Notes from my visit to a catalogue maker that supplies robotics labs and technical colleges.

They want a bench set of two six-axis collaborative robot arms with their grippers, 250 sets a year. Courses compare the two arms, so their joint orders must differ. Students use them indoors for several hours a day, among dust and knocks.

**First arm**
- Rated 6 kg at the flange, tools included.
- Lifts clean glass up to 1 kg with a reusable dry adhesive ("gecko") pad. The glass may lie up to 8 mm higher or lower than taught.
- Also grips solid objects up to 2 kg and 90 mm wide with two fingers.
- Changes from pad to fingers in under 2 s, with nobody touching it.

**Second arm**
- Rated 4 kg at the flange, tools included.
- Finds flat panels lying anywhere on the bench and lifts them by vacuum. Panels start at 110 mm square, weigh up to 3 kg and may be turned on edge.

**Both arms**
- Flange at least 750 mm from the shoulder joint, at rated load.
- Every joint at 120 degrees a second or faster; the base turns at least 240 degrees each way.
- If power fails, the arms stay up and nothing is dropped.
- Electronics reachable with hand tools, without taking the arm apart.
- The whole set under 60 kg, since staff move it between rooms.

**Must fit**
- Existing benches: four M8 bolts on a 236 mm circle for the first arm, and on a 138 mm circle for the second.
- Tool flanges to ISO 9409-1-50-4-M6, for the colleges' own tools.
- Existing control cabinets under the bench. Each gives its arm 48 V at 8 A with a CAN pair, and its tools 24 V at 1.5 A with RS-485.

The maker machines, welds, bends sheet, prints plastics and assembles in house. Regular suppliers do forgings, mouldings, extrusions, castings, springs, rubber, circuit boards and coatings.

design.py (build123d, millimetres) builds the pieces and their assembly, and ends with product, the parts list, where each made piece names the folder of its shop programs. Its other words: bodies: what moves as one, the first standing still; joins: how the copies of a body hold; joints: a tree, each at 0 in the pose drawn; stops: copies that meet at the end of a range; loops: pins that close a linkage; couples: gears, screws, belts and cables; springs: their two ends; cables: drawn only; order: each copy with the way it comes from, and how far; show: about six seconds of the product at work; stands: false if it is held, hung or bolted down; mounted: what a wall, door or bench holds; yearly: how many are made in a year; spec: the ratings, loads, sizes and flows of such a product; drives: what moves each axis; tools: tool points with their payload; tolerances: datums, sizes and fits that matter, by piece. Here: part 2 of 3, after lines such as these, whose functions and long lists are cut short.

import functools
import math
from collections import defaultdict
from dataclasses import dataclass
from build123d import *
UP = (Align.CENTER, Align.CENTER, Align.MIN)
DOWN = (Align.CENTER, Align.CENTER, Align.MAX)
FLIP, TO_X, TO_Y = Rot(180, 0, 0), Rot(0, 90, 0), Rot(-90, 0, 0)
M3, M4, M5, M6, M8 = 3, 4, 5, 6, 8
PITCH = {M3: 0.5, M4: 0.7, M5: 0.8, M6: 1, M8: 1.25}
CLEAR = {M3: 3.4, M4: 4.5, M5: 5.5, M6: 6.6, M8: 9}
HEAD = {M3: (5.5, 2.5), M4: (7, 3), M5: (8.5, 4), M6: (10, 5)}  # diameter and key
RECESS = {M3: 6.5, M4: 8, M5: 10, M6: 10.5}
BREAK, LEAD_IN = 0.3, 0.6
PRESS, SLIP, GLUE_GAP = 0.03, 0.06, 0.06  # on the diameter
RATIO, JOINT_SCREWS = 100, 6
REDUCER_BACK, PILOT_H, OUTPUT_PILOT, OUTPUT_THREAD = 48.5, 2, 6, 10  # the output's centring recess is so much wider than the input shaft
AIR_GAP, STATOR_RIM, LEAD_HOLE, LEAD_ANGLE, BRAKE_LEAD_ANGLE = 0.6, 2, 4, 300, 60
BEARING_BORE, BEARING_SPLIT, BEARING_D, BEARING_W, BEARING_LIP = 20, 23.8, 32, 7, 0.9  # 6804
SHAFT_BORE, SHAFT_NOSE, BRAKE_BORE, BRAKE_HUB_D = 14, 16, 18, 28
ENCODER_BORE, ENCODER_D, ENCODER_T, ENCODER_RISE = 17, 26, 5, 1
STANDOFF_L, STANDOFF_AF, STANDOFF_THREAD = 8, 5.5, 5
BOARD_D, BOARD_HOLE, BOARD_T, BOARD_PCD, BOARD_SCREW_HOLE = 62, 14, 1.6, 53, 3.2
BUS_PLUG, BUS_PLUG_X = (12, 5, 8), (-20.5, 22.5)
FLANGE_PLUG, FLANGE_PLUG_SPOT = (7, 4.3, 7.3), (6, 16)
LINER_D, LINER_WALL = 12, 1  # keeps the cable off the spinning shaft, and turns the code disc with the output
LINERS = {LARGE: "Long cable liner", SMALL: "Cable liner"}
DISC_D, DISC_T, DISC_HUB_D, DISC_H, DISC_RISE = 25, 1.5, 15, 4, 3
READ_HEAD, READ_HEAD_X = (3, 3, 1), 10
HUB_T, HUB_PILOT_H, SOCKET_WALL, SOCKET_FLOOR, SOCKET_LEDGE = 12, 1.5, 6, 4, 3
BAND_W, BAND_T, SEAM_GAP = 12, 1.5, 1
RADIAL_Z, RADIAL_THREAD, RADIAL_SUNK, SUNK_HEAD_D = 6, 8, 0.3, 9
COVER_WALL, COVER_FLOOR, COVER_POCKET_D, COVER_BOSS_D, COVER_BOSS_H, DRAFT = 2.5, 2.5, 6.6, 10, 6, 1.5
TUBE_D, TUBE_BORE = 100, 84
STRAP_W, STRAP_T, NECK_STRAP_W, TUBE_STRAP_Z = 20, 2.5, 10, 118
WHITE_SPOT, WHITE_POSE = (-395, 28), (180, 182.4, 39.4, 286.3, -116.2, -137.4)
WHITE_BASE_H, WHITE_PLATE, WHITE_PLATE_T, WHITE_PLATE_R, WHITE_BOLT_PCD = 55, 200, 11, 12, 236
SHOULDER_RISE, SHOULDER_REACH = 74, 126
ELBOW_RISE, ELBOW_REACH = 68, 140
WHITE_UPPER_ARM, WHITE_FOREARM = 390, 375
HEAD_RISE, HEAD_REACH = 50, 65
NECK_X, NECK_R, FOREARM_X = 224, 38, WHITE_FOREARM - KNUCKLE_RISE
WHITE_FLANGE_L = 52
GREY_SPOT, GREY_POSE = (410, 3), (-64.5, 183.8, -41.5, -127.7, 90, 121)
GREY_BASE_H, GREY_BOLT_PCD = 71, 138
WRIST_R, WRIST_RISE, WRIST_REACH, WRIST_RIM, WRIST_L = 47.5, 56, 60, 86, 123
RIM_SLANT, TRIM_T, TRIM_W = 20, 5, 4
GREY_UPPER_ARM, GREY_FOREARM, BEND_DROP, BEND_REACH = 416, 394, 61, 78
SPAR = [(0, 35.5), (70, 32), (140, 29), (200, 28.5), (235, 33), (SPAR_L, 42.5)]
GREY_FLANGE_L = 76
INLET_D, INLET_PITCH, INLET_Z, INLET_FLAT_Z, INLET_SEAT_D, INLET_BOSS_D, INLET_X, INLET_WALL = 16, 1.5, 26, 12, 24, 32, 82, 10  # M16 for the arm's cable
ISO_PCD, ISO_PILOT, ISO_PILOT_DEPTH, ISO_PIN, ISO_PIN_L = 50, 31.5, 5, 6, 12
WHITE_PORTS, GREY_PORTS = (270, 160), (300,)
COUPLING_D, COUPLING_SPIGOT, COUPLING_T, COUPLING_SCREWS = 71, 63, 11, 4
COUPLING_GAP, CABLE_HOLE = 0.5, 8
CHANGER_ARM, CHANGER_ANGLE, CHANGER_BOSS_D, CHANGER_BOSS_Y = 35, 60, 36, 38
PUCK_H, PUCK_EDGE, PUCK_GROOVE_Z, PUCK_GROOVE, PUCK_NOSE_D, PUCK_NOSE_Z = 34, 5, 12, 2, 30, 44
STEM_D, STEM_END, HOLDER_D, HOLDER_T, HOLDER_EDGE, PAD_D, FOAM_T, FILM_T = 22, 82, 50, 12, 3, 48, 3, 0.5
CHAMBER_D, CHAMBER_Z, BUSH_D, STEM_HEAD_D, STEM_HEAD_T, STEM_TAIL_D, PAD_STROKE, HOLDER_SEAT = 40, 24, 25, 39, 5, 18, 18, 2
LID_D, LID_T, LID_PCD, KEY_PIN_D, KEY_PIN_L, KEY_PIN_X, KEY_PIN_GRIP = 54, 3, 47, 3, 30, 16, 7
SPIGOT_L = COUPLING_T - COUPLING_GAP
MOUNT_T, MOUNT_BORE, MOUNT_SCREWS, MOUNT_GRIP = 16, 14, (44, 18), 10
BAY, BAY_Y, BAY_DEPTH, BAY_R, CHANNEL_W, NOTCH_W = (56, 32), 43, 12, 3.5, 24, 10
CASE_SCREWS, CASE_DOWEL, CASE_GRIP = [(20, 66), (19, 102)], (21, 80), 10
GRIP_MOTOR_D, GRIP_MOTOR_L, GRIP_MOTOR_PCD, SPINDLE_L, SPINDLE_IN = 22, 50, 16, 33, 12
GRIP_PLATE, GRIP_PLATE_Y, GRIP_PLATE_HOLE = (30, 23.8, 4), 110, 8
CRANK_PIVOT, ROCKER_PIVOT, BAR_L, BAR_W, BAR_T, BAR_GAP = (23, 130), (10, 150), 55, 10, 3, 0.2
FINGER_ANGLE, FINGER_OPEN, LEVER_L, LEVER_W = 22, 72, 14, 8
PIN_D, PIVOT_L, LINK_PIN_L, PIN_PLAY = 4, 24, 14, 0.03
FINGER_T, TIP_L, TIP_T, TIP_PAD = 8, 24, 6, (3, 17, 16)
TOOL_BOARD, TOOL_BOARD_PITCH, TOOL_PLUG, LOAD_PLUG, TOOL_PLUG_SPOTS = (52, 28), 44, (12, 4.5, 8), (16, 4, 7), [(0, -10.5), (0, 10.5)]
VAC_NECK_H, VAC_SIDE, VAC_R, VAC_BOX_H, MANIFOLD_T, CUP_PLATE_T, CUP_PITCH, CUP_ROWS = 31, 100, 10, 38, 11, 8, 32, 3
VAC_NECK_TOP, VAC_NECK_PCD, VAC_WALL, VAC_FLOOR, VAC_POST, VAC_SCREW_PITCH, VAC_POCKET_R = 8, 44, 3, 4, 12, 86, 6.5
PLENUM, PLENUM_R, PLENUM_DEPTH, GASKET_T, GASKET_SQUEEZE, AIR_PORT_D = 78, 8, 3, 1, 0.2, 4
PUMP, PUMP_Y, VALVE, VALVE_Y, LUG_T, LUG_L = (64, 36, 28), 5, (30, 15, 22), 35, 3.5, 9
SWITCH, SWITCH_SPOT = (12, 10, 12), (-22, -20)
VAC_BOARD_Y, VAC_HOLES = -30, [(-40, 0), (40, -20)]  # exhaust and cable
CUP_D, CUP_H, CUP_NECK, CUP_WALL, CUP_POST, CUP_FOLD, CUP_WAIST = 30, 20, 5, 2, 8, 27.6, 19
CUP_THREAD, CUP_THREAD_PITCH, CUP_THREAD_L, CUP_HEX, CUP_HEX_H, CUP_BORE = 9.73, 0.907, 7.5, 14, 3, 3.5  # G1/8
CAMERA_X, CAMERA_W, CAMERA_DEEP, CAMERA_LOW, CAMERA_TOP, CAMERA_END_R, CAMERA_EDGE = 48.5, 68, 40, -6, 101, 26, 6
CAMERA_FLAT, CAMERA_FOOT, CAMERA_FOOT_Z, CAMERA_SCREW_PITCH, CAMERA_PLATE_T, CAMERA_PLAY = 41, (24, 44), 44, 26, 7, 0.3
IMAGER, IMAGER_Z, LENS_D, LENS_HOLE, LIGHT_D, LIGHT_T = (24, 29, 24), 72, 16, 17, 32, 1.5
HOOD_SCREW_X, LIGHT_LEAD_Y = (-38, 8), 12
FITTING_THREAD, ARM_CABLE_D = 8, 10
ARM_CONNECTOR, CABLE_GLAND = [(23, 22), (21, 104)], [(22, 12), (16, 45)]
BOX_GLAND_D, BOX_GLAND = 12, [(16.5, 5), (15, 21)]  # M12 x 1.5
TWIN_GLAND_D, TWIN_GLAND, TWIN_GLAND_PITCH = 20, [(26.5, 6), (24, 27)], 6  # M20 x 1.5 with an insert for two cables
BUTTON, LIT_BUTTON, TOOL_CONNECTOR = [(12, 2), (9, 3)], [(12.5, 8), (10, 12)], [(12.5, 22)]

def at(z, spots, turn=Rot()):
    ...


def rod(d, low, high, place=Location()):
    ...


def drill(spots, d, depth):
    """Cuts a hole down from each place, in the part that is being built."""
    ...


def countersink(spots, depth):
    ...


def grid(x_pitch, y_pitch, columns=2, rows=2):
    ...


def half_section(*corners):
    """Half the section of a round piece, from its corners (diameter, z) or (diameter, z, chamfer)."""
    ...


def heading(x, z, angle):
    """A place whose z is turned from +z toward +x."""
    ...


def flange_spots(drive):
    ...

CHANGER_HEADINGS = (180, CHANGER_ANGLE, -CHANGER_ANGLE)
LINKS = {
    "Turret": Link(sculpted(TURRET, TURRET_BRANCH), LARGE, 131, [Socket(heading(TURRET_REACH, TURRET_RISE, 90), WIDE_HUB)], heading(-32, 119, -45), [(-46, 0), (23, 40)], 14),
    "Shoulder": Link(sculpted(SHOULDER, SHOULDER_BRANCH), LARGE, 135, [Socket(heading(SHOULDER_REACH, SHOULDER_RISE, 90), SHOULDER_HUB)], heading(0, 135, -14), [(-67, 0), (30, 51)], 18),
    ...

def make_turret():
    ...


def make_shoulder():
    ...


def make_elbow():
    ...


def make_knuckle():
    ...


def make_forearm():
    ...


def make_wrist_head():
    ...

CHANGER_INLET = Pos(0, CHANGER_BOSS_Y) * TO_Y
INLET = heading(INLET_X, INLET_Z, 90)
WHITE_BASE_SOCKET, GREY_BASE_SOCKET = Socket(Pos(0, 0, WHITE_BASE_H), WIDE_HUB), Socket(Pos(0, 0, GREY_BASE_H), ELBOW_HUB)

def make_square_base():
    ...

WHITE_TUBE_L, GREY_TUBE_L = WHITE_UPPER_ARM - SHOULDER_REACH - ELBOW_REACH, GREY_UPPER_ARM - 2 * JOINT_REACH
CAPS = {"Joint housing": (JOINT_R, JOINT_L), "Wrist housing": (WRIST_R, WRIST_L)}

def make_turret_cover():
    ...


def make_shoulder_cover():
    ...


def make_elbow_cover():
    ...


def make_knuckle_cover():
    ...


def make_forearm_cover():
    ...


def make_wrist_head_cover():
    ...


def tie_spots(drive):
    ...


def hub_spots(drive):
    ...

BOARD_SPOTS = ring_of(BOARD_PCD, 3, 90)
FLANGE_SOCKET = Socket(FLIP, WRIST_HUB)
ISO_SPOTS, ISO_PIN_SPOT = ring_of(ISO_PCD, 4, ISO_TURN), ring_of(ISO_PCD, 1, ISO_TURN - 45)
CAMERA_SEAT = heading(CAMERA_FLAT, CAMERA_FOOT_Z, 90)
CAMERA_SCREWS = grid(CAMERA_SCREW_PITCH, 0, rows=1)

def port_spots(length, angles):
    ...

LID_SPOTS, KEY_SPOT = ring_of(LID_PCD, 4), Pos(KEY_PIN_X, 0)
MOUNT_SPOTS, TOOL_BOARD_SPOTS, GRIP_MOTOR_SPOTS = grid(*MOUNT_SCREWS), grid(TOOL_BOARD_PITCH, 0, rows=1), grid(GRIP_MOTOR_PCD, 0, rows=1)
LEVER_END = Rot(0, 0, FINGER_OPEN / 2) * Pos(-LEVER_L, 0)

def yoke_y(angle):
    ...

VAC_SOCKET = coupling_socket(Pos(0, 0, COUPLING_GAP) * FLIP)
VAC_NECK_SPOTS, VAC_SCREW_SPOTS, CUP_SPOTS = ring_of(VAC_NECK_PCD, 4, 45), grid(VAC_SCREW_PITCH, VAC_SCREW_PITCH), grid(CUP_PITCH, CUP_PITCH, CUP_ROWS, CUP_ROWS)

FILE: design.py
AIR_SPOTS = [Pos(0, PUMP_Y), Pos(0, VALVE_Y), Pos(*SWITCH_SPOT)]
LUG_SPOTS = [port * spot for port, size in zip(AIR_SPOTS, (PUMP, VALVE, SWITCH)) for spot in grid(size[0] + LUG_L, 0, rows=1)]
VAC_BOARD_SPOTS = [Pos(0, VAC_BOARD_Y) * spot for spot in TOOL_BOARD_SPOTS]


def vacuum_slab(thick):
    with BuildPart() as slab:
        with BuildSketch():
            RectangleRounded(VAC_SIDE, VAC_SIDE, VAC_R)
        extrude(amount=thick)
    return slab.part


def make_vacuum_neck():
    floor, roof, bore = COUPLING_GAP + COUPLING_T, VAC_NECK_H - VAC_NECK_TOP, COUPLING_SPIGOT - 2 * SOCKET_LEDGE
    with BuildPart() as neck:
        revolve(half_section((0, roof), (bore, roof), (bore, floor), (COUPLING_SPIGOT, floor), (COUPLING_SPIGOT, COUPLING_GAP), (COUPLING_D, COUPLING_GAP, BREAK), (COUPLING_D, VAC_NECK_H, BREAK), (0, VAC_NECK_H)), Axis.Z)
        countersink(VAC_SOCKET.screws, VAC_SOCKET.wall)
        drill(at(VAC_NECK_H, VAC_NECK_SPOTS), M4, VAC_NECK_TOP)
    return neck.part


def vacuum_pockets():
    wide, narrow = VAC_SIDE - 2 * VAC_WALL, VAC_SIDE - 2 * VAC_POST
    return [(wide, narrow), (narrow, wide)]


def make_vacuum_box():
    with BuildPart() as box:
        add(vacuum_slab(VAC_BOX_H))
        with BuildSketch(Plane.XY.offset(VAC_FLOOR)):
            for size in vacuum_pockets():
                RectangleRounded(*size, VAC_POCKET_R)
        extrude(amount=VAC_BOX_H, mode=Mode.SUBTRACT)
        drill(at(VAC_BOX_H, VAC_SCREW_SPOTS), M4, 3 * M4)
        drill(at(VAC_FLOOR, VAC_NECK_SPOTS), CLEAR[M4], VAC_FLOOR)
        drill(at(VAC_FLOOR, VAC_BOARD_SPOTS), M3, VAC_FLOOR)
        for hole, d in zip(VAC_HOLES, (CABLE_HOLE, BOX_GLAND_D)):
            drill([Pos(*hole, VAC_FLOOR)], d, VAC_FLOOR)
    return box.part


def make_manifold():
    with BuildPart() as manifold:
        add(vacuum_slab(MANIFOLD_T))
        with BuildSketch(Plane.XY.offset(MANIFOLD_T)):
            RectangleRounded(PLENUM, PLENUM, PLENUM_R)
        extrude(amount=-PLENUM_DEPTH, mode=Mode.SUBTRACT)
        drill(at(MANIFOLD_T, VAC_SCREW_SPOTS), CLEAR[M4], MANIFOLD_T)
        drill(at(MANIFOLD_T, AIR_SPOTS), AIR_PORT_D, MANIFOLD_T)
        drill(at(0, LUG_SPOTS, FLIP), M3, STANDOFF_THREAD + 0.5)
    return manifold.part


def make_plenum_gasket():
    with BuildPart() as gasket:
        add(vacuum_slab(GASKET_T))
        with BuildSketch():
            RectangleRounded(PLENUM, PLENUM, PLENUM_R)
        extrude(amount=GASKET_T, mode=Mode.SUBTRACT)
        drill(at(GASKET_T, VAC_SCREW_SPOTS), CLEAR[M4], GASKET_T)
    return gasket.part


def make_cup_plate():
    with BuildPart() as plate:
        add(vacuum_slab(CUP_PLATE_T))
        drill(at(CUP_PLATE_T, VAC_SCREW_SPOTS), CLEAR[M4], CUP_PLATE_T)
        drill(at(CUP_PLATE_T, VAC_SCREW_SPOTS), RECESS[M4], M4)
        drill(at(CUP_PLATE_T, CUP_SPOTS), CUP_THREAD, CUP_PLATE_T)
    return plate.part


# Wrist camera. Bracket and hood lie on the flange's flat, with -x along the tool
CAMERA_RISE = CAMERA_X - CAMERA_FLAT
CAMERA_DECK = CAMERA_RISE + CAMERA_PLATE_T
IMAGER_PLACE = Pos(CAMERA_FOOT_Z - IMAGER_Z, 0, CAMERA_DECK)
IMAGER_SPOTS = grid(0, IMAGER[1] + LUG_L, columns=1)
LENS_SPOT = heading(CAMERA_FOOT_Z - CAMERA_TOP, CAMERA_DECK + IMAGER[2] / 2, -90)


def hood_screws(inset=0.0):
    return [Pos(x, side * (CAMERA_W / 2 - inset), CAMERA_RISE + CAMERA_PLATE_T / 2) * Rot(-90 * side, 0, 0) for side in (1, -1) for x in HOOD_SCREW_X]


def camera_sketch(inset=0.0):
    with BuildSketch() as outline:
        with Locations((CAMERA_FOOT_Z - (CAMERA_TOP + CAMERA_LOW) / 2, 0)):
            Rectangle(CAMERA_TOP - CAMERA_LOW - 2 * inset, CAMERA_W - 2 * inset)
        fillet(outline.vertices().group_by(Axis.X)[-1], CAMERA_END_R - inset)
        fillet(outline.vertices().group_by(Axis.X)[0], CAMERA_EDGE + 1 - inset)
    return outline.sketch


def make_camera_bracket():
    inset = COVER_WALL + CAMERA_PLAY
    with BuildPart() as bracket:
        with BuildSketch():
            RectangleRounded(*CAMERA_FOOT[::-1], 2)
        extrude(amount=CAMERA_RISE)
        extrude(Pos(0, 0, CAMERA_RISE) * camera_sketch(inset), CAMERA_PLATE_T)
        drill(at(CAMERA_DECK, CAMERA_SCREWS), CLEAR[M4], CAMERA_DECK)
        drill([Pos(0, 0, CAMERA_DECK)], CABLE_HOLE, CAMERA_DECK)
        drill(at(CAMERA_DECK, CAMERA_SCREWS), RECESS[M4], M4 + 1)
        drill([IMAGER_PLACE * spot for spot in IMAGER_SPOTS], M3, CAMERA_PLATE_T)
        drill(hood_screws(inset), M3, RADIAL_THREAD)
    return bracket.part


def hood_body(wall):
    with BuildPart() as hood:
        extrude(Pos(0, 0, CAMERA_RISE) * camera_sketch(wall), CAMERA_DEEP - wall)
        fillet(hood.edges().group_by(Axis.Z)[-1], CAMERA_EDGE - wall)
    return hood.part


def make_camera_hood():
    with BuildPart() as hood:
        add(hood_body(0))
        add(hood_body(COVER_WALL), mode=Mode.SUBTRACT)
        drill([LENS_SPOT], LENS_HOLE, COVER_WALL)
        drill([*hood_screws(), LENS_SPOT * Pos(0, LIGHT_LEAD_Y)], CLEAR[M3], COVER_WALL)
    return hood.part


# Bought parts
def hexagon(across_flats):
    with BuildSketch() as outline:
        RegularPolygon(across_flats / 2, 6, major_radius=False)
    return outline.sketch


def make_ring(bore, outside, width, edge=0.0):
    with BuildPart() as ring:
        Cylinder(outside / 2, width, align=UP)
        if edge:
            chamfer(ring.edges().filter_by(GeomType.CIRCLE), edge)
        if bore:
            Hole(bore / 2)
    return ring.part


def make_cap_screw(d, length):
    head, key = HEAD[d]
    with BuildPart() as screw:
        revolve(half_section((0, -length), (d, -length, d / 10), (d, 0), (head, 0), (head, d, d / 10), (0, d)), Axis.Z)
        extrude(Pos(0, 0, d) * hexagon(key), -0.55 * d, mode=Mode.SUBTRACT)
    return screw.part


def make_sunk_screw(length):
    with BuildPart() as screw:
        revolve(half_section((0, -length), (M4, -length, 0.4), (M4, (M4 - SUNK_HEAD_D) / 2), (SUNK_HEAD_D, 0), (0, 0)), Axis.Z)
        extrude(hexagon(2.5), -1.8, mode=Mode.SUBTRACT)
    return screw.part


def make_standoff(length):
    with BuildPart() as standoff:
        extrude(hexagon(STANDOFF_AF), length)
        Cylinder(M3 / 2, STANDOFF_THREAD - 1, align=DOWN)
        drill([Pos(0, 0, length)], M3, length - 0.8)
    return standoff.part


def make_reducer(drive):
    with BuildPart() as case:
        revolve(half_section((drive.output_d + 0.9, 1), (drive.body_d - SLIP / 2, 1, 0.8), (drive.body_d - SLIP / 2, drive.seat - drive.flange_t), (drive.flange_d, drive.seat - drive.flange_t), (drive.flange_d, drive.seat, 0.5),
                             (drive.body_d - SLIP / 2, drive.seat), (drive.body_d - SLIP / 2, REDUCER_BACK, 0.8), (drive.stator_d, REDUCER_BACK), (drive.stator_d, REDUCER_BACK + PILOT_H, BREAK),
                             (drive.input_d + 0.9, REDUCER_BACK + PILOT_H), (drive.input_d + 0.9, drive.seat - 2), (drive.output_d + 0.9, drive.seat - 2)), Axis.Z)
        drill(at(drive.seat, flange_spots(drive)), CLEAR[drive.screw], drive.flange_t)
        drill(at(REDUCER_BACK, tie_spots(drive)), drive.screw, 2 * drive.screw)
    return case.part


def make_reducer_output(drive):
    with BuildPart() as disc:
        add(make_ring(drive.input_d + 0.9, drive.output_d, drive.seat - 2.3, 0.5))
        drill([FLIP], drive.input_d + OUTPUT_PILOT, PILOT_H)
        drill(at(0, hub_spots(drive), FLIP), drive.output_screw, OUTPUT_THREAD)
    return disc.part


def make_reducer_input(drive):
    return make_ring(drive.input_bore, drive.input_d, REDUCER_BACK)


def make_stator(drive):
    outer, inner, end = drive.stator_d - 2 * STATOR_RIM, drive.stator_bore + 2.6, drive.stack + drive.winding
    with BuildPart() as stator:
        revolve(half_section((inner, -drive.winding, 1), (outer, -drive.winding, 1), (outer, 0), (drive.stator_d, 0), (drive.stator_d, drive.stack), (outer, drive.stack), (outer, end, 1), (inner, end, 1),
                             (inner, drive.stack), (drive.stator_bore, drive.stack), (drive.stator_bore, 0), (inner, 0)), Axis.Z)
    return stator.part


def make_brake(drive):
    with BuildPart() as brake:
        add(make_ring(BRAKE_HUB_D + 0.9, drive.case_d, drive.brake_t, BREAK))
        drill(at(drive.brake_t, tie_spots(drive)), CLEAR[drive.screw], drive.brake_t)
        drill(at(drive.brake_t, BOARD_SPOTS), M3, 2 * M3)
    return brake.part


def make_brake_hub(drive):
    """Its collars stand between the bearing's inner ring and the encoder ring."""
    collar, length = BEARING_BORE + 3, drive.brake_t + ENCODER_RISE
    with BuildPart() as hub:
        revolve(half_section((BRAKE_BORE, 0), (collar, 0), (collar, 0.5), (BRAKE_HUB_D, 0.5), (BRAKE_HUB_D, drive.brake_t - 0.5), (collar, drive.brake_t - 0.5), (collar, length), (BRAKE_BORE, length)), Axis.Z)
    return hub.part


def make_code_disc():
    """Bonded flush with the liner's end, with a grade that lets a puller take it off to free the board."""
    bore = LINER_D + GLUE_GAP
    with BuildPart() as disc:
        revolve(half_section((bore, 0, LEAD_IN), (DISC_D, 0), (DISC_D, DISC_T), (DISC_HUB_D, DISC_T), (DISC_HUB_D, DISC_H), (bore, DISC_H)), Axis.Z)
    return disc.part


def make_block(size):
    with BuildPart() as block:
        Box(*size, align=UP)
    return block.part


def make_lugged_unit(size):
    """A pump, valve or switch that is screwed to a manifold, with a sealed port in its foot."""
    with BuildPart() as unit:
        Box(*size, align=UP)
        fillet(unit.edges().filter_by(Axis.X).group_by(Axis.Z)[-1], size[1] / 4)
        Box(size[0] + 2 * LUG_L, LUG_L, LUG_T, align=UP)
        drill(at(LUG_T, grid(size[0] + LUG_L, 0, rows=1)), CLEAR[M3], LUG_T)
        drill([FLIP], AIR_PORT_D, LUG_T)
    return unit.part


def make_imager():
    with BuildPart() as imager:
        Box(*IMAGER, align=UP)
        Box(LUG_L, IMAGER[1] + 2 * LUG_L, LUG_T, align=UP)
        add(rod(LENS_D, 0, CAMERA_TOP - IMAGER_Z - COVER_WALL - 0.5, heading(0, IMAGER[2] / 2, -90)))
        drill(at(LUG_T, IMAGER_SPOTS), CLEAR[M3], LUG_T)
    return imager.part


def make_cup_fitting():
    with BuildPart() as fitting:
        extrude(hexagon(CUP_HEX), CUP_HEX_H)
        Cylinder(CUP_THREAD / 2, CUP_THREAD_L, align=DOWN)
        Cylinder(CUP_POST / 2, CUP_HEX_H + CUP_NECK, align=UP)
        Hole(CUP_BORE / 2)
    return fitting.part


def make_cup():
    fold = (CUP_H - CUP_NECK) / 1.6
    neck = CUP_POST + 2 * CUP_WALL
    outside = [(neck, 0), (neck, CUP_NECK), (CUP_FOLD, CUP_NECK + 0.45 * fold), (CUP_FOLD, CUP_NECK + 0.55 * fold), (CUP_WAIST, CUP_NECK + fold), (CUP_D, CUP_H)]
    with BuildPart() as cup:
        revolve(half_section(*outside, *[(d - 2 * CUP_WALL, z) for d, z in outside[::-1]]), Axis.Z)
    return cup.part


def make_fitting(thread, steps, bore=0):
    """A round connector, gland or button: its thread below z = 0, and steps of (diameter, end) above."""
    with BuildPart() as fitting:
        Cylinder(thread / 2, FITTING_THREAD, align=DOWN)
        for d, end in steps:
            add(make_ring(0, d, end, d / 20))
        if bore:
            Hole(bore / 2)
    return fitting.part


def make_twin_gland():
    with BuildPart() as gland:
        add(make_fitting(TWIN_GLAND_D, TWIN_GLAND))
        with Locations(*grid(TWIN_GLAND_PITCH, 0, rows=1)):
            Hole(TOOL_CABLE_D / 2)
    return gland.part


def make_strap(d, width=STRAP_W):
    return make_ring(d, d + 2 * STRAP_T, width)


def make_grip_motor():
    with BuildPart() as motor:
        add(make_ring(0, GRIP_MOTOR_D, GRIP_MOTOR_L, BREAK))
        drill([FLIP], M6 + SLIP, SPINDLE_IN + 0.3)
        drill(at(0, GRIP_MOTOR_SPOTS, FLIP), M3, STANDOFF_THREAD)
    return motor.part


def make_lead_screw():
    with BuildPart() as screw:
        revolve(half_section((0, -SPINDLE_IN), (M6, -SPINDLE_IN), (M6, SPINDLE_L, LEAD_IN), (0, SPINDLE_L)), Axis.Z)
    return screw.part


# Where each copy sits, which body carries it, and in what order it goes in
PLACES, BODIES = defaultdict(list), defaultdict(list, bench=[])
JOINS, JOINTS, COUPLES, DRIVES, LOOPS, CABLES, ORDER = [], [], [], [], [], [], []
ABOVE, BELOW, AHEAD, BEHIND, LEFT, RIGHT = (0, 0, 1), (0, 0, -1), (1, 0, 0), (-1, 0, 0), (0, 1, 0), (0, -1, 0)


def point(place, *local):
    return list((place * Pos(*local or (0, 0, 0))).position)


def way(place, local=ABOVE):
    return list((place * Pos(*local)).position - place.position)


def lay(piece, body, *places):
    """Adds copies of a piece to a body, and gives their names."""
    names = [f"{piece}-{len(PLACES[piece]) + k + 1}" for k in range(len(places))]
    PLACES[piece] += places
    BODIES[body] += names
    return names


def put(names, place, travel, side=ABOVE):
    return {"put": names, "from": way(place, side), "travel": travel}


def screws(piece, body, places, travel=25):
    """Screws that go in side by side."""
    return put(lay(piece, body, *places), places[0], travel)


def group(name, *steps):
    ORDER.append({"group": name, "steps": list(steps)})
    return [f"@{name}"]


def join(kind, *pairs):
    JOINS.extend([one, other, kind] for ones, others in pairs for one in ones for other in others)


def on(place, z, spots, turn=Rot()):
    return [place * spot for spot in at(z, spots, turn)]


def route(body, place, *points):
    return [[body, point(place, *spot), way(place, Vector(along).normalized())] for spot, along in points]


def alongside(body, place, angle, *stations):
    """A cable's way beside a tube, through stations of (radius, z)."""
    return route(body, turned(place, angle), *[((radius, 0, z), ABOVE) for radius, z in stations])


def around(body, place, radius, *stations):
    """A cable's way round a tube, through stations of (angle, z)."""
    return [spot for angle, z in stations for spot in route(body, turned(place, angle), ((radius, 0, z), LEFT))]


def backwards(points):
    return [[body, spot, [-v for v in along]] for body, spot, along in points[::-1]]


def cable(d, colour, *routes):
    CABLES.append({"d": d, "finish": f"{colour} rubber", "through": [spot for points in routes for spot in points]})


def pair(body, place, apart, *points):
    """A load's two leads, side by side."""
    for colour, side in (("red", 0.6), ("black", -0.6)):
        cable(WIRE_D, colour, route(body, place * Pos(Vector(apart) * side * WIRE_D), *points))


def hinge(name, parent, child, place, span=None, side=ABOVE):
    JOINTS.append({"name": name, "type": "hinge", "on": parent, "moves": child, "at": point(place), "axis": way(place, side), **({"range": span} if span else {})})


def lock_steps(socket, body, place, band):
    """Drives a socket's radial screws, and stretches its band over them."""
    piece = "Socket screw" if socket.banded else "Coupling screw"
    steps = [screws(piece, body, [place * spot * Pos(0, 0, -RADIAL_SUNK)], 14) for spot in socket.screws]
    if band:
        steps.append({"put": lay(band, body, place * socket.place * Pos(0, 0, -BAND_W)), "in_place": "opened"})
    return steps


def lock(socket, body, place, band=None):
    ORDER.extend(lock_steps(socket, body, place, band))


def joint_unit(axis, name, body, place, hub, driven, output, span, carried):
    """Builds a housing with its drive and hub. The hub sits in the driven body; a carried housing turns on it."""
    link = LINKS[name]
    drive, size, rotor = link.drive, link.drive.name, f"{axis} rotor"
    level = lambda z: place * Pos(0, 0, z)
    board_z = drive.back_z + STANDOFF_L
    reducer, disc, wave = lay(f"{size} reducer", body, place), lay(f"{size} reducer output", driven, output), lay(f"{size} reducer input", rotor, level(PILOT_H + 1))
    shaft, magnets = lay(f"{size} rotor shaft", rotor, place), lay(f"{size} rotor", rotor, level(drive.stack_z))
    case, stator = lay(f"{size} motor case", body, place), lay(f"{size} stator", body, level(drive.stack_z))
    inner, outer = lay("Bearing inner ring", rotor, level(drive.bearing_z)), lay("Bearing outer ring", body, level(drive.bearing_z))
    brake, brake_hub = lay(f"{size} brake", body, level(drive.brake_z)), lay(f"{size} brake hub", rotor, level(drive.brake_z))
    encoder, board = lay("Encoder ring", rotor, level(drive.back_z + ENCODER_RISE)), lay("Joint board", body, level(board_z))
    plugs = lay("Bus plug", body, *[place * Pos(x, 0, board_z + BOARD_T) for x in BUS_PLUG_X])
    plugs += lay("Flange plug", body, place * Pos(*FLANGE_PLUG_SPOT, drive.board_top))
    hub_copy, liner = lay(f"{hub} hub", driven, output), lay(LINERS[drive], driven, output * Pos(0, 0, -HUB_T))
    code_disc, read_head = lay("Output encoder disc", driven, output * Pos(0, 0, drive.board_top + DISC_RISE)), lay("Output encoder head", body, place * Pos(READ_HEAD_X, 0, drive.board_top))
    join("press", (wave + inner + brake_hub, shaft))
    join("glue", (magnets + encoder, shaft), (stator, case), (liner, hub_copy + code_disc))  # anaerobic retaining compound, on bare metal; a sleeve centres the liner in the shaft until it has cured
    join("solder", (plugs + read_head, board))  # only the header is soldered; its plug pulls out
    motor = group(f"{axis} motor", {"put": case}, put(stator, place, 40, BELOW))
    cartridge = group(
        f"{axis} drive", {"put": reducer + disc + wave}, put(shaft, place, 25), put(magnets, place, 60), put(motor, place, 70), put(inner + outer, place, 35), put(brake + brake_hub, place, 30), put(encoder, place, 10),
        screws(f"{size} tie screw", body, on(place, drive.back_z, tie_spots(drive)), 70), screws("Standoff", body, on(place, drive.back_z, BOARD_SPOTS)),
        put(board, place, 15), screws("Board screw", body, on(place, board_z + BOARD_T, BOARD_SPOTS)), put(plugs + read_head, place, 15))
    unit = group(
        axis, {"put": lay(name, body, place)}, put(cartridge, place, 260, BELOW), screws(f"{size} flange screw", body, on(place, drive.seat - drive.flange_t, flange_spots(drive), FLIP), 160),
        put(hub_copy, place, 130, BELOW), screws(f"{size} hub screw", driven, on(output, drive.output_screw + 0.5 - HUB_T, hub_spots(drive), FLIP), 130), put(liner, place, 230, BELOW),
        {"put": code_disc, "path": [way(place, (0, 0, BUS_PLUG[2])), way(place * link.rim, (0, 0, 130))]})
    hinge(axis, *((driven, body) if carried else (body, driven)), level(drive.seat / 2), span)
    hinge(rotor, body, rotor, level(drive.bearing_z + BEARING_W / 2))
    COUPLES.append({"follows": rotor, "drive": axis, "ratio": RATIO if carried else -RATIO, "between": wave + disc, "unit": True})
    DRIVES.append({"joint": axis, "by": stator + magnets, **RATINGS[size], "brake": True})
    edge, lead_z = drive.case_d / 2 + 3, drive.lead_z
    cable(MOTOR_LEAD_D, "red", route(body, place * Rot(0, 0, LEAD_ANGLE), ((drive.stator_d / 2 - STATOR_RIM, 0, lead_z), AHEAD), ((edge - 4, 0, lead_z), AHEAD), ((edge + 2.5, 0, lead_z + 7), ABOVE),
                          ((edge + 0.5, 0, board_z - 9), ABOVE), ((edge - 6, 0, board_z - MOTOR_LEAD_D / 2), BEHIND), ((BOARD_D / 2 - 5, 0, board_z - MOTOR_LEAD_D / 2), BEHIND)))
    pair(body, turned(place, BRAKE_LEAD_ANGLE), LEFT, ((BOARD_D / 2 - 4, 0, drive.back_z), ABOVE), ((BOARD_D / 2 - 4, 0, board_z), ABOVE))
    return unit


def close(name, body, place):
    link, ringed = LINKS[name], name in CAPS
    rim = place * link.rim
    seat = rim * Pos(0, 0, TRIM_T * ringed)
    if ringed:
        ORDER.append(put(lay(f"{name} ring", body, rim), rim, 50))
    ORDER.extend([put(lay(f"{name} cover", body, seat), rim, 50), screws("Cap screw" if ringed else "Cover screw", body, on(seat, COVER_FLOOR, link.cover_screws), 60)])


def plug_z(drive):
    return drive.board_top + BUS_PLUG[2] + BUS_D / 2


def through_joint(name, body, place):
    """The bus cable from a board's inner plug down the liner to the hub."""
    z = plug_z(LINKS[name].drive)
    return route(body, place, ((BUS_PLUG_X[0], 0, z), AHEAD), ((IN_LINER - BUS_BEND, 0, z + 1), AHEAD), ((IN_LINER, 0, z + 1 - BUS_BEND), BELOW), ((0, 0, 2 - HUB_T), BELOW))


def to_socket(name, body, place, *between):
    """The bus cable from a board's outer plug, past the motor, toward the housing's socket."""
    link = LINKS[name]
    z, start, mouth = plug_z(link.drive), BUS_PLUG_X[1], link.sockets[0].place.position
    beside = min(link.drive.case_d / 2 + 5, mouth.X - HUB_T - BUS_BEND + 1)
    down = [((beside, 0, z - BUS_BEND - 2), BELOW), ((beside, 0, mouth.Z + BUS_BEND), BELOW)]
    return route(body, place, ((start, 0, z), AHEAD), *(between or down), ((max(mouth.X - HUB_T - 8, beside + BUS_BEND), 0, mouth.Z), AHEAD))


def past_board(name, body, place):
    """The camera's coax from the liner over the board, and beside the bus cable to the housing's socket."""
    aside, z = place * Pos(0, BESIDE_BUS), plug_z(LINKS[name].drive) + 1
    return route(body, aside, ((-1, 0, z - LEAD_BEND), ABOVE), ((LEAD_BEND - 1, 0, z), AHEAD)) + to_socket(name, body, aside)


def to_port(housing, aside, body, port):
    """A lead from the last board's flange plug down the liner to the button or the tool socket."""
    name, carrier, place = housing
    (x, y), z = FLANGE_PLUG_SPOT, LINKS[name].drive.board_top + FLANGE_PLUG[2]
    down = route(carrier, place * Pos(aside, 0), ((x, y, z), (-x, -y, y)), ((x / 3, y / 3, z + 4), (-x, -y, 0)), ((0, -2, z + 4 - LEAD_BEND), BELOW), ((0, -2, 2 - HUB_T), BELOW))
    return down + route(body, port, ((0, 0, -20), ABOVE), ((0, 0, -FITTING_THREAD), ABOVE))


def stand(piece, place, inlet):
    ORDER.extend([put(lay(piece, "bench", place), place, 20), screws(inlet, "bench", [place * INLET], 30)])


def about(angle, limit):
    return [-limit - angle, limit - angle]


def coupling_plate(body, face):
    plate, pin = lay("Coupling plate", body, face), lay("Flange pin", body, *on(face, -ISO_PIN_L / 2, ISO_PIN_SPOT))
    join("press", (pin, plate))
    pinned = group(f"{body} coupling", {"put": plate}, put(pin, face, 15, BELOW))
    ORDER.extend([put(pinned, face, 15), screws("Flange bolt", body, on(face, COUPLING_T + COUPLING_GAP - M6 - 0.5, ISO_SPOTS))])


def tool_board(body, floor):
    """The steps that fit a gripper's board on its standoffs."""
    board = lay("Tool board", body, floor * Pos(0, 0, STANDOFF_L))
    plugs = [lay(piece, body, floor * Pos(*spot, STANDOFF_L + BOARD_T))[0] for piece, spot in zip(("Tool plug", "Load plug"), TOOL_PLUG_SPOTS)]
    join("solder", (plugs, board))
    return [screws("Standoff", body, on(floor, 0, TOOL_BOARD_SPOTS), 50), put(board, floor, 50), screws("Board screw", body, on(floor, STANDOFF_L + BOARD_T, TOOL_BOARD_SPOTS), 50), put(plugs, floor, 50)]


def strap(piece, body, place, round_of):
    names = lay(piece, body, place)
    join("tie", (names, [round_of]))
    ORDER.append({"put": names, "in_place": "wound"})


def turned(place, angle):
    return place * Rot(0, 0, angle)


def socket_of(name, k=0):
    return LINKS[name].sockets[k]


# The reducers' ratings; the motors give 1.25 and 0.42 N m, times 100 at 65%
RATINGS = {"Large": {"rated": 67, "peak": 157, "speed": 140}, "Small": {"rated": 24, "peak": 54, "speed": 225}}
BUS_D, BUS_BEND, TOOL_CABLE_D, LEAD_D, WIRE_D = 4, 12.5, 5, 2, 1.3
MOTOR_LEAD_D, COAX_D, LEAD_BEND, IN_LINER, BESIDE_BUS = 3, 1.8, 7, 2.5, 3.1
IN_BASE = ((INLET_X - FITTING_THREAD, 0, INLET_Z), BEHIND), ((20, 0, INLET_Z), BEHIND)

# White arm: axes 1 to 3 and 5 lie across their links, 4 along the forearm
white = [f"white link {k}" for k in range(7)]
white_base = Pos(*WHITE_SPOT) * Rot(0, 0, 180)
turret = Pos(*WHITE_SPOT, WHITE_BASE_H) * Rot(0, 0, WHITE_POSE[0])
shoulder = turned(turret * socket_of("Turret").place, WHITE_POSE[1])
white_tube = shoulder * socket_of("Shoulder").place
elbow = turned(shoulder * Pos(WHITE_UPPER_ARM, 0, SHOULDER_RISE - ELBOW_RISE), 180)
knuckle = turned(elbow, WHITE_POSE[2]) * socket_of("Knuckle").place.inverse()
forearm = turned(knuckle, WHITE_POSE[3]) * socket_of("Forearm").place.inverse()
wrist_head = turned(forearm, WHITE_POSE[4]) * socket_of("Wrist head").place.inverse()
white_flange = turned(wrist_head, WHITE_POSE[5]) * FLIP

stand("Square base", white_base, "Arm connector")
ORDER.append(put(joint_unit("white 1", "Turret", white[1], turret, "Wide", "bench", white_base * WHITE_BASE_SOCKET.place, about(0, 360), True), turret, 30))
lock(WHITE_BASE_SOCKET, "bench", white_base, "Wide band")
ORDER.append(put(joint_unit("white 2", "Shoulder", white[2], shoulder, "Wide", white[1], turret * socket_of("Turret").place, about(WHITE_POSE[1] - 180, 95), True), shoulder, 30))
lock(socket_of("Turret"), white[1], turret, "Wide band")
ORDER.append(put(lay("Short tube", white[2], white_tube), white_tube, 30))
lock(socket_of("Shoulder"), white[2], shoulder, "Black tube band")
ORDER.append(put(joint_unit("white 3", "Elbow", white[2], elbow, "Wide", white[3], turned(elbow, WHITE_POSE[2]), about(WHITE_POSE[2] - 180, 150), False), white_tube, 30))
lock(socket_of("Elbow"), white[2], elbow, "Black tube band")
ORDER.append(put(joint_unit("white 4", "Knuckle", white[3], knuckle, "Forearm", white[4], turned(knuckle, WHITE_POSE[3]), about(WHITE_POSE[3] - 360, 360), False), elbow, 30, BELOW))
lock(socket_of("Knuckle"), white[3], knuckle, "Wide band")
ORDER.append(put(joint_unit("white 5", "Forearm", white[4], forearm, "Wrist", white[5], turned(forearm, WHITE_POSE[4]), about(WHITE_POSE[4] + 180, 135), False), knuckle, 30, BELOW))
lock(socket_of("Forearm"), white[4], forearm, "Forearm band")
ORDER.append(put(joint_unit("white 6", "Wrist head", white[5], wrist_head, "Wrist", white[6], white_flange * FLIP, about(WHITE_POSE[5] + 180, 360), False), forearm, 20, BELOW))
lock(socket_of("Wrist head"), white[5], wrist_head, "Black wrist band")
ORDER.append(put(lay("Tool flange", white[6], white_flange), white_flange, 30))
lock(FLANGE_SOCKET, white[6], white_flange, "Wrist band")
white_ports = [white_flange * spot for spot in port_spots(WHITE_FLANGE_L, WHITE_PORTS)]
ORDER.extend([screws("Guide button", white[6], white_ports[:1]), screws("Tool connector", white[6], white_ports[1:])])
WHITE_HOUSINGS = [("Turret", white[1], turret), ("Shoulder", white[2], shoulder), ("Elbow", white[2], elbow), ("Knuckle", white[3], knuckle), ("Forearm", white[4], forearm), ("Wrist head", white[5], wrist_head)]

# The angled changer, and the pad gripper on its lower face
white_face = white_flange * Pos(0, 0, WHITE_FLANGE_L)
changer = white_face * Pos(0, 0, COUPLING_GAP + CHANGER_ARM)
puck, gripper = (changer * socket_of("Tool changer", k).place for k in (1, 2))
coupling_plate(white[6], white_face)
ORDER.append(put(lay("Tool changer", white[6], changer), changer, 20))
lock(socket_of("Tool changer"), white[6], changer)
ORDER.append(screws("Twin gland", white[6], [turned(changer * CHANGER_INLET, CHANGER_HEADINGS[2])]))
pad_z = STEM_END - HOLDER_SEAT + HOLDER_T
pad_gripper = group(
    "pad gripper", {"put": lay("Pad body", white[6], puck)}, put(lay("Stem bush", white[6], puck * Pos(0, 0, CHAMBER_Z)), puck, 30),
    put(lay("Key pin", white[6], *on(puck, CHAMBER_Z + KEY_PIN_GRIP - KEY_PIN_L, [KEY_SPOT])), puck, 50, BELOW), put(lay("Pad stem", "pad", puck), puck, 100, BELOW),
    put(lay("Pad spring", white[6], puck * Pos(0, 0, -SPIGOT_L)), puck, 85, BELOW), put(lay("Pad lid", white[6], puck * Pos(0, 0, -SPIGOT_L - LID_T)), puck, 15, BELOW),
    screws("Cover screw", white[6], on(puck, -SPIGOT_L - LID_T, LID_SPOTS, FLIP)), put(lay("Pad holder", "pad", puck * Pos(0, 0, pad_z - HOLDER_T)), puck, 15),
    screws("Holder screw", "pad", [puck * Pos(0, 0, pad_z - M5 - 0.5)]), put(lay("Pad foam", "pad", puck * Pos(0, 0, pad_z)), puck, 10), put(lay("Adhesive film", "pad", puck * Pos(0, 0, pad_z + FOAM_T)), puck, 10))
join("press", (["Stem bush-1", "Key pin-1"], ["Pad body-1"]))
join("glue", (["Pad foam-1"], ["Pad holder-1", "Adhesive film-1"]))  # transfer tape, not liquid glue
JOINTS.append({"name": "pad give", "type": "slide", "on": white[6], "moves": "pad", "at": point(puck, 0, 0, PUCK_H), "axis": way(puck, BELOW), "range": [0, PAD_STROKE]})
ORDER.append(put(pad_gripper, puck, 25))
lock(socket_of("Tool changer", 1), white[6], changer)

# The two-finger gripper on its other face
case = gripper * Rot(90, 0, 0)
halves = [case, case * Rot(0, 180, 0)]
grip_motor = gripper * Pos(0, 0, GRIP_PLATE_Y)
spindle_drive = group(
    "finger drive", {"put": lay("Grip motor", white[6], grip_motor * FLIP) + lay("Lead screw", "lead screw", grip_motor)}, put(lay("Motor plate", white[6], grip_motor), gripper, 40),
    screws("Cover screw", white[6], on(grip_motor, GRIP_PLATE[2], GRIP_MOTOR_SPOTS), 40), put(lay("Yoke", "yoke", case * Pos(0, yoke_y(FINGER_ANGLE))), gripper, 30))
case_steps = [{"put": lay("Gripper case", white[6], case)}, *tool_board(white[6], case * Pos(0, BAY_Y, -BAY_DEPTH))]
top_steps = []
for side, half in zip(("right", "left"), halves):
    crank, rocker = (half * Pos(pivot) * Rot(0, 0, -FINGER_ANGLE) for pivot in (CRANK_PIVOT, ROCKER_PIVOT))
    finger = rocker * Pos(0, BAR_L) * Rot(0, 0, FINGER_ANGLE)
    levels = [-FINGER_T / 2 - BAR_GAP - BAR_T, FINGER_T / 2 + BAR_GAP][:: 1 if half is case else -1]
    for name, bar, ends in (("crank", crank, [Pos(0, BAR_L), LEVER_END]), ("rocker", rocker, [Pos(0, BAR_L)])):
        body = f"{side} {name}"
        bars = lay(f"{name.title()} bar", body, *[bar * Pos(0, 0, z) for z in levels])
        pins = lay("Pivot pin", body, bar * Pos(0, 0, -PIVOT_L / 2)) + lay("Link pin", body, *on(bar, -LINK_PIN_L / 2, ends))
        join("press", (pins, bars))
        case_steps.append(put(group(body, {"put": bars[:1]}, put(pins, case, 20)), case, 30))
        top_steps.append(put(bars[1:], case, 20))
        hinge(body, white[6], body, bar, [FINGER_ANGLE - FINGER_OPEN, FINGER_ANGLE])
    tip = finger * Pos(-ROCKER_PIVOT[0], TIP_L - TIP_PAD[2] / 2) * TO_X
    blade, pad = lay("Finger", f"{side} finger", finger * Pos(0, 0, -FINGER_T / 2)), lay("Finger pad", f"{side} finger", tip)
    join("glue", (pad, blade))  # cyanoacrylate
    case_steps.append(put(group(f"{side} finger", {"put": blade}, put(pad, tip, 10, BELOW)), case, 20))
    hinge(f"{side} finger", f"{side} rocker", f"{side} finger", finger, [-FINGER_ANGLE, FINGER_OPEN - FINGER_ANGLE])
    LOOPS.append({"between": [f"{side} finger", f"{side} crank"], "at": point(crank, 0, BAR_L, 0), "axis": way(half)})
    LOOPS.append({"between": ["yoke", f"{side} crank"], "type": "slot", "at": point(crank * LEVER_END), "axis": way(half), "along": way(half, AHEAD)})
dowels = [lay("Link pin", white[6], half * Pos(*CASE_DOWEL, -LINK_PIN_L / 2)) for half in halves]
join("press", (dowels[0], ["Gripper case-1"]), (dowels[1], ["Gripper case-2"]))
lid_half = group("case lid", {"put": lay("Gripper case", white[6], halves[1])}, put(dowels[1], halves[1], 15))
finger_gripper = group(
    "finger gripper", *case_steps, put(spindle_drive, case, 30), *top_steps, put(dowels[0], case, 20), put(lid_half, case, 30),
    *[screws("Case screw", white[6], [half * Pos(-x, y, -CASE_GRIP) * FLIP for x, y in CASE_SCREWS], 30) for half in halves],
    put(lay("Gripper mount", white[6], gripper), gripper, 15, BELOW), screws("Mount screw", white[6], on(gripper, MOUNT_T - MOUNT_GRIP, MOUNT_SPOTS, FLIP), 40))
ORDER.append(put(finger_gripper, gripper, 25))
lock(socket_of("Tool changer", 2), white[6], changer)
GRIP_RANGE = [yoke_y(angle) - yoke_y(FINGER_ANGLE) for angle in (0, FINGER_OPEN)]
JOINTS.append({"name": "grip", "type": "slide", "on": white[6], "moves": "yoke", "at": point(case, 0, yoke_y(FINGER_ANGLE), 0), "axis": way(gripper), "range": GRIP_RANGE})
hinge("lead screw", white[6], "lead screw", grip_motor)
COUPLES.append({"follows": "lead screw", "drive": "grip", "ratio": -360 / PITCH[M6], "between": ["Lead screw-1", "Yoke-1"]})
DRIVES.append({"joint": "grip", "by": ["Grip motor-1", "Lead screw-1"], "rated": 299, "peak": 299, "speed": 20, "brake": False})  # its board holds the motor to 1.3 A

# Grey arm: axes 2 to 4 are parallel, and the three wrist housings are alike
grey = [f"grey link {k}" for k in range(7)]
grey_base = Pos(*GREY_SPOT) * Rot(0, 0, 180)
large_socket, small_socket = socket_of("Joint housing"), socket_of("Wrist housing")
waist = Pos(*GREY_SPOT, GREY_BASE_H) * Rot(0, 0, GREY_POSE[0])
lower = turned(waist * large_socket.place, GREY_POSE[1])
grey_tube = lower * large_socket.place

upper = turned(lower * Pos(GREY_UPPER_ARM, 0), 180)
bend = turned(upper, GREY_POSE[2])
spar = bend * socket_of("Elbow bend", 1).place
wrists = [bend * heading(GREY_FOREARM, WRIST_RISE - BEND_DROP, 180)]
for angle in GREY_POSE[3:5]:
    wrists.append(turned(wrists[-1], angle) * small_socket.place.inverse())
grey_flange = turned(wrists[2], GREY_POSE[5]) * FLIP

stand("Round base", grey_base, "Cable gland")
waist_unit = joint_unit("grey 1", "Joint housing", grey[1], waist, "Elbow", "bench", grey_base * GREY_BASE_SOCKET.place, about(GREY_POSE[0], 270), True)
lower_unit = joint_unit("grey 2", "Joint housing", grey[2], lower, "Shoulder", grey[1], waist * large_socket.place, about(GREY_POSE[1] - 180, 180), True)
grey_shoulder = group("grey shoulder", {"put": waist_unit}, put(lower_unit, lower, 30), *lock_steps(large_socket, grey[1], waist, "Shoulder band"))  # the base would cover its lowest screws
ORDER.append(put(grey_shoulder, waist, 30))
lock(GREY_BASE_SOCKET, "bench", grey_base, "Elbow band")
ORDER.append(put(lay("Long tube", grey[2], grey_tube), grey_tube, 30))
lock(large_socket, grey[2], lower, "Grey tube band")
ORDER.append(put(joint_unit("grey 3", "Joint housing", grey[2], upper, "Elbow", grey[3], bend, about(GREY_POSE[2] + 180, 155), False), grey_tube, 30))
lock(large_socket, grey[2], upper, "Grey tube band")
ORDER.append(put(lay("Elbow bend", grey[3], bend), bend, 30, BELOW))
lock(socket_of("Elbow bend"), grey[3], bend, "Elbow band")
ORDER.append(put(lay("Forearm spar", grey[3], spar), spar, 30))
lock(socket_of("Elbow bend", 1), grey[3], bend, "Spar band")
for k, (wrist, angle, limit) in enumerate(zip(wrists, GREY_POSE[3:], (180, 180, 270))):
    ORDER.append(put(joint_unit(f"grey {k + 4}", "Wrist housing", grey[k + 3], wrist, "Wrist", grey[k + 4], turned(wrist, angle), about(angle, limit), False), wrist, 30, BEHIND))
    lock(small_socket, grey[k + 3], wrist, "Wrist band" if k else "Grey wrist band")
ORDER.append(put(lay("Camera flange", grey[6], grey_flange), grey_flange, 30))
lock(FLANGE_SOCKET, grey[6], grey_flange, "Wrist band")
grey_port = grey_flange * port_spots(GREY_FLANGE_L, GREY_PORTS)[0]
ORDER.append(screws("Lit button", grey[6], [grey_port]))
GREY_HOUSINGS = [("Joint housing", grey[1], waist), ("Joint housing", grey[2], lower), ("Joint housing", grey[2], upper), *[("Wrist housing", grey[k + 3], wrist) for k, wrist in enumerate(wrists)]]

# Its camera
camera = grey_flange * CAMERA_SEAT
ORDER.extend([
    put(lay("Camera bracket", grey[6], camera), camera, 15), screws("Mount screw", grey[6], on(camera, CAMERA_DECK - M4 - 1, CAMERA_SCREWS)),
    put(lay("Imager", grey[6], camera * IMAGER_PLACE), camera, 15), screws("Cover screw", grey[6], on(camera * IMAGER_PLACE, LUG_T, IMAGER_SPOTS), 30),
    put(lay("Camera hood", grey[6], camera), camera, 45), *[screws("Cover screw", grey[6], [camera * spot], 15) for spot in hood_screws()],
    put(lay("Ring light", grey[6], camera * LENS_SPOT), camera * LENS_SPOT, 10)])
join("glue", (["Ring light-1"], ["Camera hood-1"]))  # epoxy

# Its vacuum gripper
grey_face = grey_flange * Pos(0, 0, GREY_FLANGE_L)
box = grey_face * Pos(0, 0, VAC_NECK_H) * Rot(0, 0, 90)
manifold = box * Pos(0, 0, VAC_BOX_H)
cup_face = manifold * Pos(0, 0, MANIFOLD_T + GASKET_T - GASKET_SQUEEZE + CUP_PLATE_T)
coupling_plate(grey[6], grey_face)
air_set = group(
    "pump and valve", {"put": lay("Manifold", grey[6], manifold)}, put(lay("Vacuum pump", grey[6], manifold * AIR_SPOTS[0] * FLIP) + lay("Release valve", grey[6], manifold * AIR_SPOTS[1] * FLIP)
        + lay("Vacuum switch", grey[6], manifold * AIR_SPOTS[2] * FLIP), box, 15, BELOW),
    screws("Cover screw", grey[6], on(manifold, -LUG_T, LUG_SPOTS, FLIP), 40))
vacuum_gripper = group(
    "vacuum gripper", {"put": lay("Vacuum box", grey[6], box)}, screws("Box gland", grey[6], [box * Pos(VAC_HOLES[1]) * FLIP]), put(lay("Vacuum neck", grey[6], grey_face), box, 25, BELOW),
    screws("Neck screw", grey[6], on(box, VAC_FLOOR, VAC_NECK_SPOTS), 55), *tool_board(grey[6], box * Pos(0, VAC_BOARD_Y, VAC_FLOOR)), put(air_set, box, 40), put(lay("Plenum gasket", grey[6], manifold * Pos(0, 0, MANIFOLD_T)), box, 10),
    put(lay("Cup plate", grey[6], cup_face * Pos(0, 0, -CUP_PLATE_T)), box, 10), screws("Box screw", grey[6], on(cup_face, -M4, VAC_SCREW_SPOTS), 35),
    *[put(lay("Cup fitting", grey[6], spot) + lay("Suction cup", grey[6], spot * Pos(0, 0, CUP_HEX_H)), box, 45) for spot in on(cup_face, 0, CUP_SPOTS)])
ORDER.append(put(vacuum_gripper, box, 40))
lock(VAC_SOCKET, grey[6], grey_face)

for housing in WHITE_HOUSINGS + GREY_HOUSINGS:
    close(*housing)
strap("Tube strap", white[2], white_tube * Pos(0, 0, WHITE_TUBE_L - STRAP_W - SEAM_GAP), "Short tube-1")
strap("Neck strap", white[4], forearm * heading(NECK_X - NECK_STRAP_W / 2, -HEAD_REACH, 90), "Forearm-1")
strap("Tube strap", grey[2], grey_tube * Pos(0, 0, TUBE_STRAP_Z), "Long tube-1")
strap("Spar strap", grey[3], spar * Pos(0, 0, SPAR[2][0]), "Forearm spar-1")

# Each arm's controller stands in a cabinet under the bench, with the mains supply and the stop button, which opens the 48 V rail: the brakes then close.
# Rail: 48 V, 8 A, with a CAN pair, from the base's connector through every joint board in turn (bus cable). Each board makes 12 V for its gates and 3.3 V for its logic.
# The bus cable is ten loose cores of 0.2 mm2 in a sleeve, four to each pole. The cabinet and the sixth board, whose jumper is closed, end the CAN pair in 120 ohms.
# Motor: the board's three half bridges, by a red lead of three loose cores of 0.5 mm2. Brake: the board's low-side switch, pulsed to 24 V, by a pair.
# Encoders: a ring on the shaft, under the board's angle chip; and a code disc on the liner, over the board's read head, which gives the joint's own angle at power-up.
# The sixth board's flange plug reads the flange's button, and its 3.3 V output feeds the tool socket (white) or the button's lamp (grey).
# Camera: 12 V, 0.25 A, and its pictures, by one coax from a small computer under the bench through all six liners of the grey arm; the camera feeds its ring light.
# That computer, and a battery unit that keeps the vacuum pump running if power fails, come in the set's box and are fed by the grey arm's tool rail.
# Tool rail: 24 V, 1.5 A, with RS-485, from the cabinet by a cable that is strapped along the arm and clamped in a gland at the tool. The white flange's socket adds the finger gripper's enable signal.
# That cable has a loop at the white elbow and at the grey wrist; it slides through the bench, under which its slack for axes 1 and 2 hangs
# Each powered gripper has a tool board, whose bridge runs the grip motor or the pump, and whose switch opens the release valve, each by a pair; a grey lead brings the grip motor's encoder, and a pair the vacuum switch.
w, g = WHITE_HOUSINGS, GREY_HOUSINGS
cable(BUS_D, "grey", route("bench", white_base, *IN_BASE), backwards(through_joint(*w[0])))
cable(BUS_D, "grey", to_socket(*w[0], ((55, 0, 103), (0.6, 0, -1))), backwards(through_joint(*w[1])))
cable(BUS_D, "grey", to_socket(*w[1]), backwards(to_socket(*w[2])))
cable(BUS_D, "grey", through_joint(*w[2]), backwards(to_socket(*w[3], ((48, 0, 99), (1, 0, -0.8)))))
cable(BUS_D, "grey", through_joint(*w[3]), backwards(to_socket(*w[4], ((44, 0, 92), (0.3, 0, -1)), ((100, 0, 32), (1, 0, -0.9)), ((NECK_X, 0, -HEAD_REACH), AHEAD))))
cable(BUS_D, "grey", through_joint(*w[4]), backwards(to_socket(*w[5])))
cable(LEAD_D, "grey", to_port(w[5], 0.6 * LEAD_D, white[6], white_ports[0]))
cable(BUS_D, "grey", route("bench", grey_base, *IN_BASE), backwards(through_joint(*g[0])))
cable(BUS_D, "grey", to_socket(*g[0]), backwards(through_joint(*g[1])))
cable(BUS_D, "grey", to_socket(*g[1]), backwards(to_socket(*g[2])))
cable(BUS_D, "grey", through_joint(*g[2]), route(grey[3], spar, ((0, 0, -HUB_T), ABOVE)), backwards(to_socket(*g[3])))
cable(BUS_D, "grey", through_joint(*g[3]), backwards(to_socket(*g[4])))
cable(BUS_D, "grey", through_joint(*g[4]), backwards(to_socket(*g[5])))
cable(LEAD_D, "grey", to_port(g[5], 0, grey[6], grey_port))
cable(LEAD_D, "grey", to_port(w[5], -0.6 * LEAD_D, white[6], white_ports[1]))
at_hub = (0, BESIDE_BUS, -HUB_T), BELOW
cable(COAX_D, "black", route("bench", grey_base * Pos(0, BESIDE_BUS), *IN_BASE), backwards(route("bench", grey_base * GREY_BASE_SOCKET.place, at_hub)), past_board(*g[0]), past_board(*g[1]),
      backwards(past_board(*g[2])), route(grey[3], bend, at_hub), route(grey[3], spar, ((0, BESIDE_BUS, -HUB_T), ABOVE)), *[backwards(past_board(*housing)) for housing in g[3:]],
      route(grey[6], grey_flange * FLIP, at_hub), route(grey[6], camera, ((0, 0, -20), ABOVE), ((0, 0, CAMERA_DECK), ABOVE)), route(grey[6], camera * IMAGER_PLACE, ((IMAGER[0] / 2, 0, IMAGER[2] / 2), BEHIND)))
pair(grey[6], camera * LENS_SPOT, AHEAD, ((0, LIGHT_LEAD_Y, IMAGER_Z + IMAGER[0] / 2 - CAMERA_TOP), ABOVE), ((0, LIGHT_LEAD_Y, 0), ABOVE))
cable(ARM_CABLE_D, "black", route("bench", white_base, ((INLET_X + ARM_CONNECTOR[-1][1], 0, INLET_Z), AHEAD), ((240, 8, 6), (1, 0, -0.6))))
cable(ARM_CABLE_D, "black", route("bench", grey_base, ((INLET_X - FITTING_THREAD, 0, INLET_Z), AHEAD), ((INLET_X + CABLE_GLAND[-1][1] + 10, 0, INLET_Z), AHEAD), ((190, 0, 6), (1, 0, -0.6))))


def into_gripper(side):
    """Through the changer's gland to the finger gripper's board. The contacts go into their plug once the cable is threaded."""
    plug_y, aside = BAY_Y + TOOL_PLUG_SPOTS[0][1] - TOOL_PLUG[1] / 2, side * TOOL_CABLE_D / 2
    in_gland = [((side * TWIN_GLAND_PITCH / 2, CHANGER_BOSS_Y + end, -CHANGER_ARM), RIGHT) for end in (TWIN_GLAND[-1][1], -FITTING_THREAD)]
    return route(white[6], gripper, *in_gland, ((aside, 0, -SPIGOT_L / 2), ABOVE), ((aside, 0, plug_y), ABOVE))


on_strap = STRAP_T + TOOL_CABLE_D / 2
cable(TOOL_CABLE_D, "black", route("bench", white_base, ((258, -12, 0), ABOVE)), route(white[2], shoulder, ((-30, 72, 135), (1, 0.5, -0.3))), alongside(white[2], white_tube, 90, (62, 0), (60, WHITE_TUBE_L)),
      route(white[3], knuckle, ((100, -140, 125), (-1, -0.6, 0.5)), ((-10, -230, 130), (-1, -0.7, -0.2)), ((-98, -280, 65), (0, 1, -1)), ((-48, -140, 0), (0.4, 1, -0.4))),
      route(white[4], forearm, ((NECK_X, 0, -HEAD_REACH - NECK_R - on_strap), BEHIND), ((140, 25, -85), (-1, 0.8, 0.4))),
      route(white[5], wrist_head, ((20, 30, 141), (0, -1, 0.4)), ((15, -40, 131), (0, -1, -0.7)), ((14, -64, 40), BELOW)), around(white[6], white_flange, 56, (0, 30)),
      route(white[6], white_flange, ((50, 68, 56), LEFT), ((26, 97, 70), (-1, 0, 0.6))), into_gripper(-1))
cable(BUS_D, "black", route(white[6], white_ports[1], ((0, 0, TOOL_CONNECTOR[0][1] - 6), BEHIND)), around(white[6], white_flange, 48, *[(angle, WHITE_FLANGE_L + 5) for angle in (220, 290, 360)]),
      route(white[6], white_flange, ((48, 64, 76), LEFT), ((24, 88, 84), (-1, 0, 0.3))), into_gripper(1))
to_grip_motor = ((0, 0, BAY_Y + TOOL_PLUG_SPOTS[1][1] + LOAD_PLUG[1] / 2), ABOVE), ((0, 0, GRIP_PLATE_Y - GRIP_MOTOR_L), ABOVE)
pair(white[6], gripper * Pos(5, 0), AHEAD, *to_grip_motor)
cable(LEAD_D, "grey", route(white[6], gripper, *to_grip_motor))

vacuum_plugs = [(x, VAC_BOARD_Y + y, VAC_FLOOR + STANDOFF_L + BOARD_T + TOOL_PLUG[2]) for x, y in TOOL_PLUG_SPOTS]
cable(TOOL_CABLE_D, "black", route("bench", grey_base, ((-140, -30, 0), ABOVE)), route(grey[2], lower, ((70, -66, 36), AHEAD)), alongside(grey[2], grey_tube, -45, (TUBE_D / 2 + on_strap, TUBE_STRAP_Z), (64, GREY_TUBE_L - 40)),
      route(grey[3], bend, ((0, 10, -125), (0, -1, 0))), alongside(grey[3], spar, -60, (44, 10), (SPAR[2][1] + on_strap, SPAR[2][0]), (45, 215)),
      route(grey[4], box, ((-26, 130, -160), (-1, -0.4, -1)), ((-108, 75, -230), (0, -1, 0.5))), route(grey[5], box, ((-27, 60, -123), (1, 0.1, 1))),
      route(grey[6], box, ((58, 30, -75), (0.3, -1, 0.2)), ((*VAC_HOLES[1], -BOX_GLAND[-1][1]), ABOVE), ((*VAC_HOLES[1], FITTING_THREAD), ABOVE), ((19, -32, 31), (-1, -0.5, 0)), (vacuum_plugs[0], (-1, -0.5, -1))))
pair(grey[6], box * Pos(5, 0), AHEAD, (vacuum_plugs[1], ABOVE), ((0, PUMP_Y - PUMP[1] / 2, 27), LEFT))
pair(grey[6], box, LEFT, ((-4, *vacuum_plugs[1][1:]), ABOVE), ((SWITCH_SPOT[0] + SWITCH[0] / 2, vacuum_plugs[1][1], VAC_BOX_H - 10), BEHIND))
pair(grey[6], box, ABOVE, ((-LOAD_PLUG[0] / 2, vacuum_plugs[1][1], 16), BEHIND), ((-24, -19, 20), BEHIND), ((-39, PUMP_Y, 25), LEFT), ((-VALVE[0] / 2, VALVE_Y, 27), AHEAD))


def placed(piece, shape):
    return [place * shape for place in PLACES[piece]]


if __name__ == "__main__":
    assembly = Compound(children=[
        *placed("Square base", make_square_base()),  # Square base
        *placed("Turret", make_turret()),  # Turret
        *placed("Turret cover", make_turret_cover()),  # Turret cover
        *placed("Shoulder", make_shoulder()),  # Shoulder
        *placed("Shoulder cover", make_shoulder_cover()),  # Shoulder cover
        *placed("Elbow", make_elbow()),  # Elbow
        *placed("Elbow cover", make_elbow_cover()),  # Elbow cover
        *placed("Knuckle", make_knuckle()),  # Knuckle
        *placed("Knuckle cover", make_knuckle_cover()),  # Knuckle cover
        *placed("Forearm", make_forearm()),  # Forearm
        *placed("Forearm cover", make_forearm_cover()),  # Forearm cover
        *placed("Wrist head", make_wrist_head()),  # Wrist head
        *placed("Wrist head cover", make_wrist_head_cover()),  # Wrist head cover
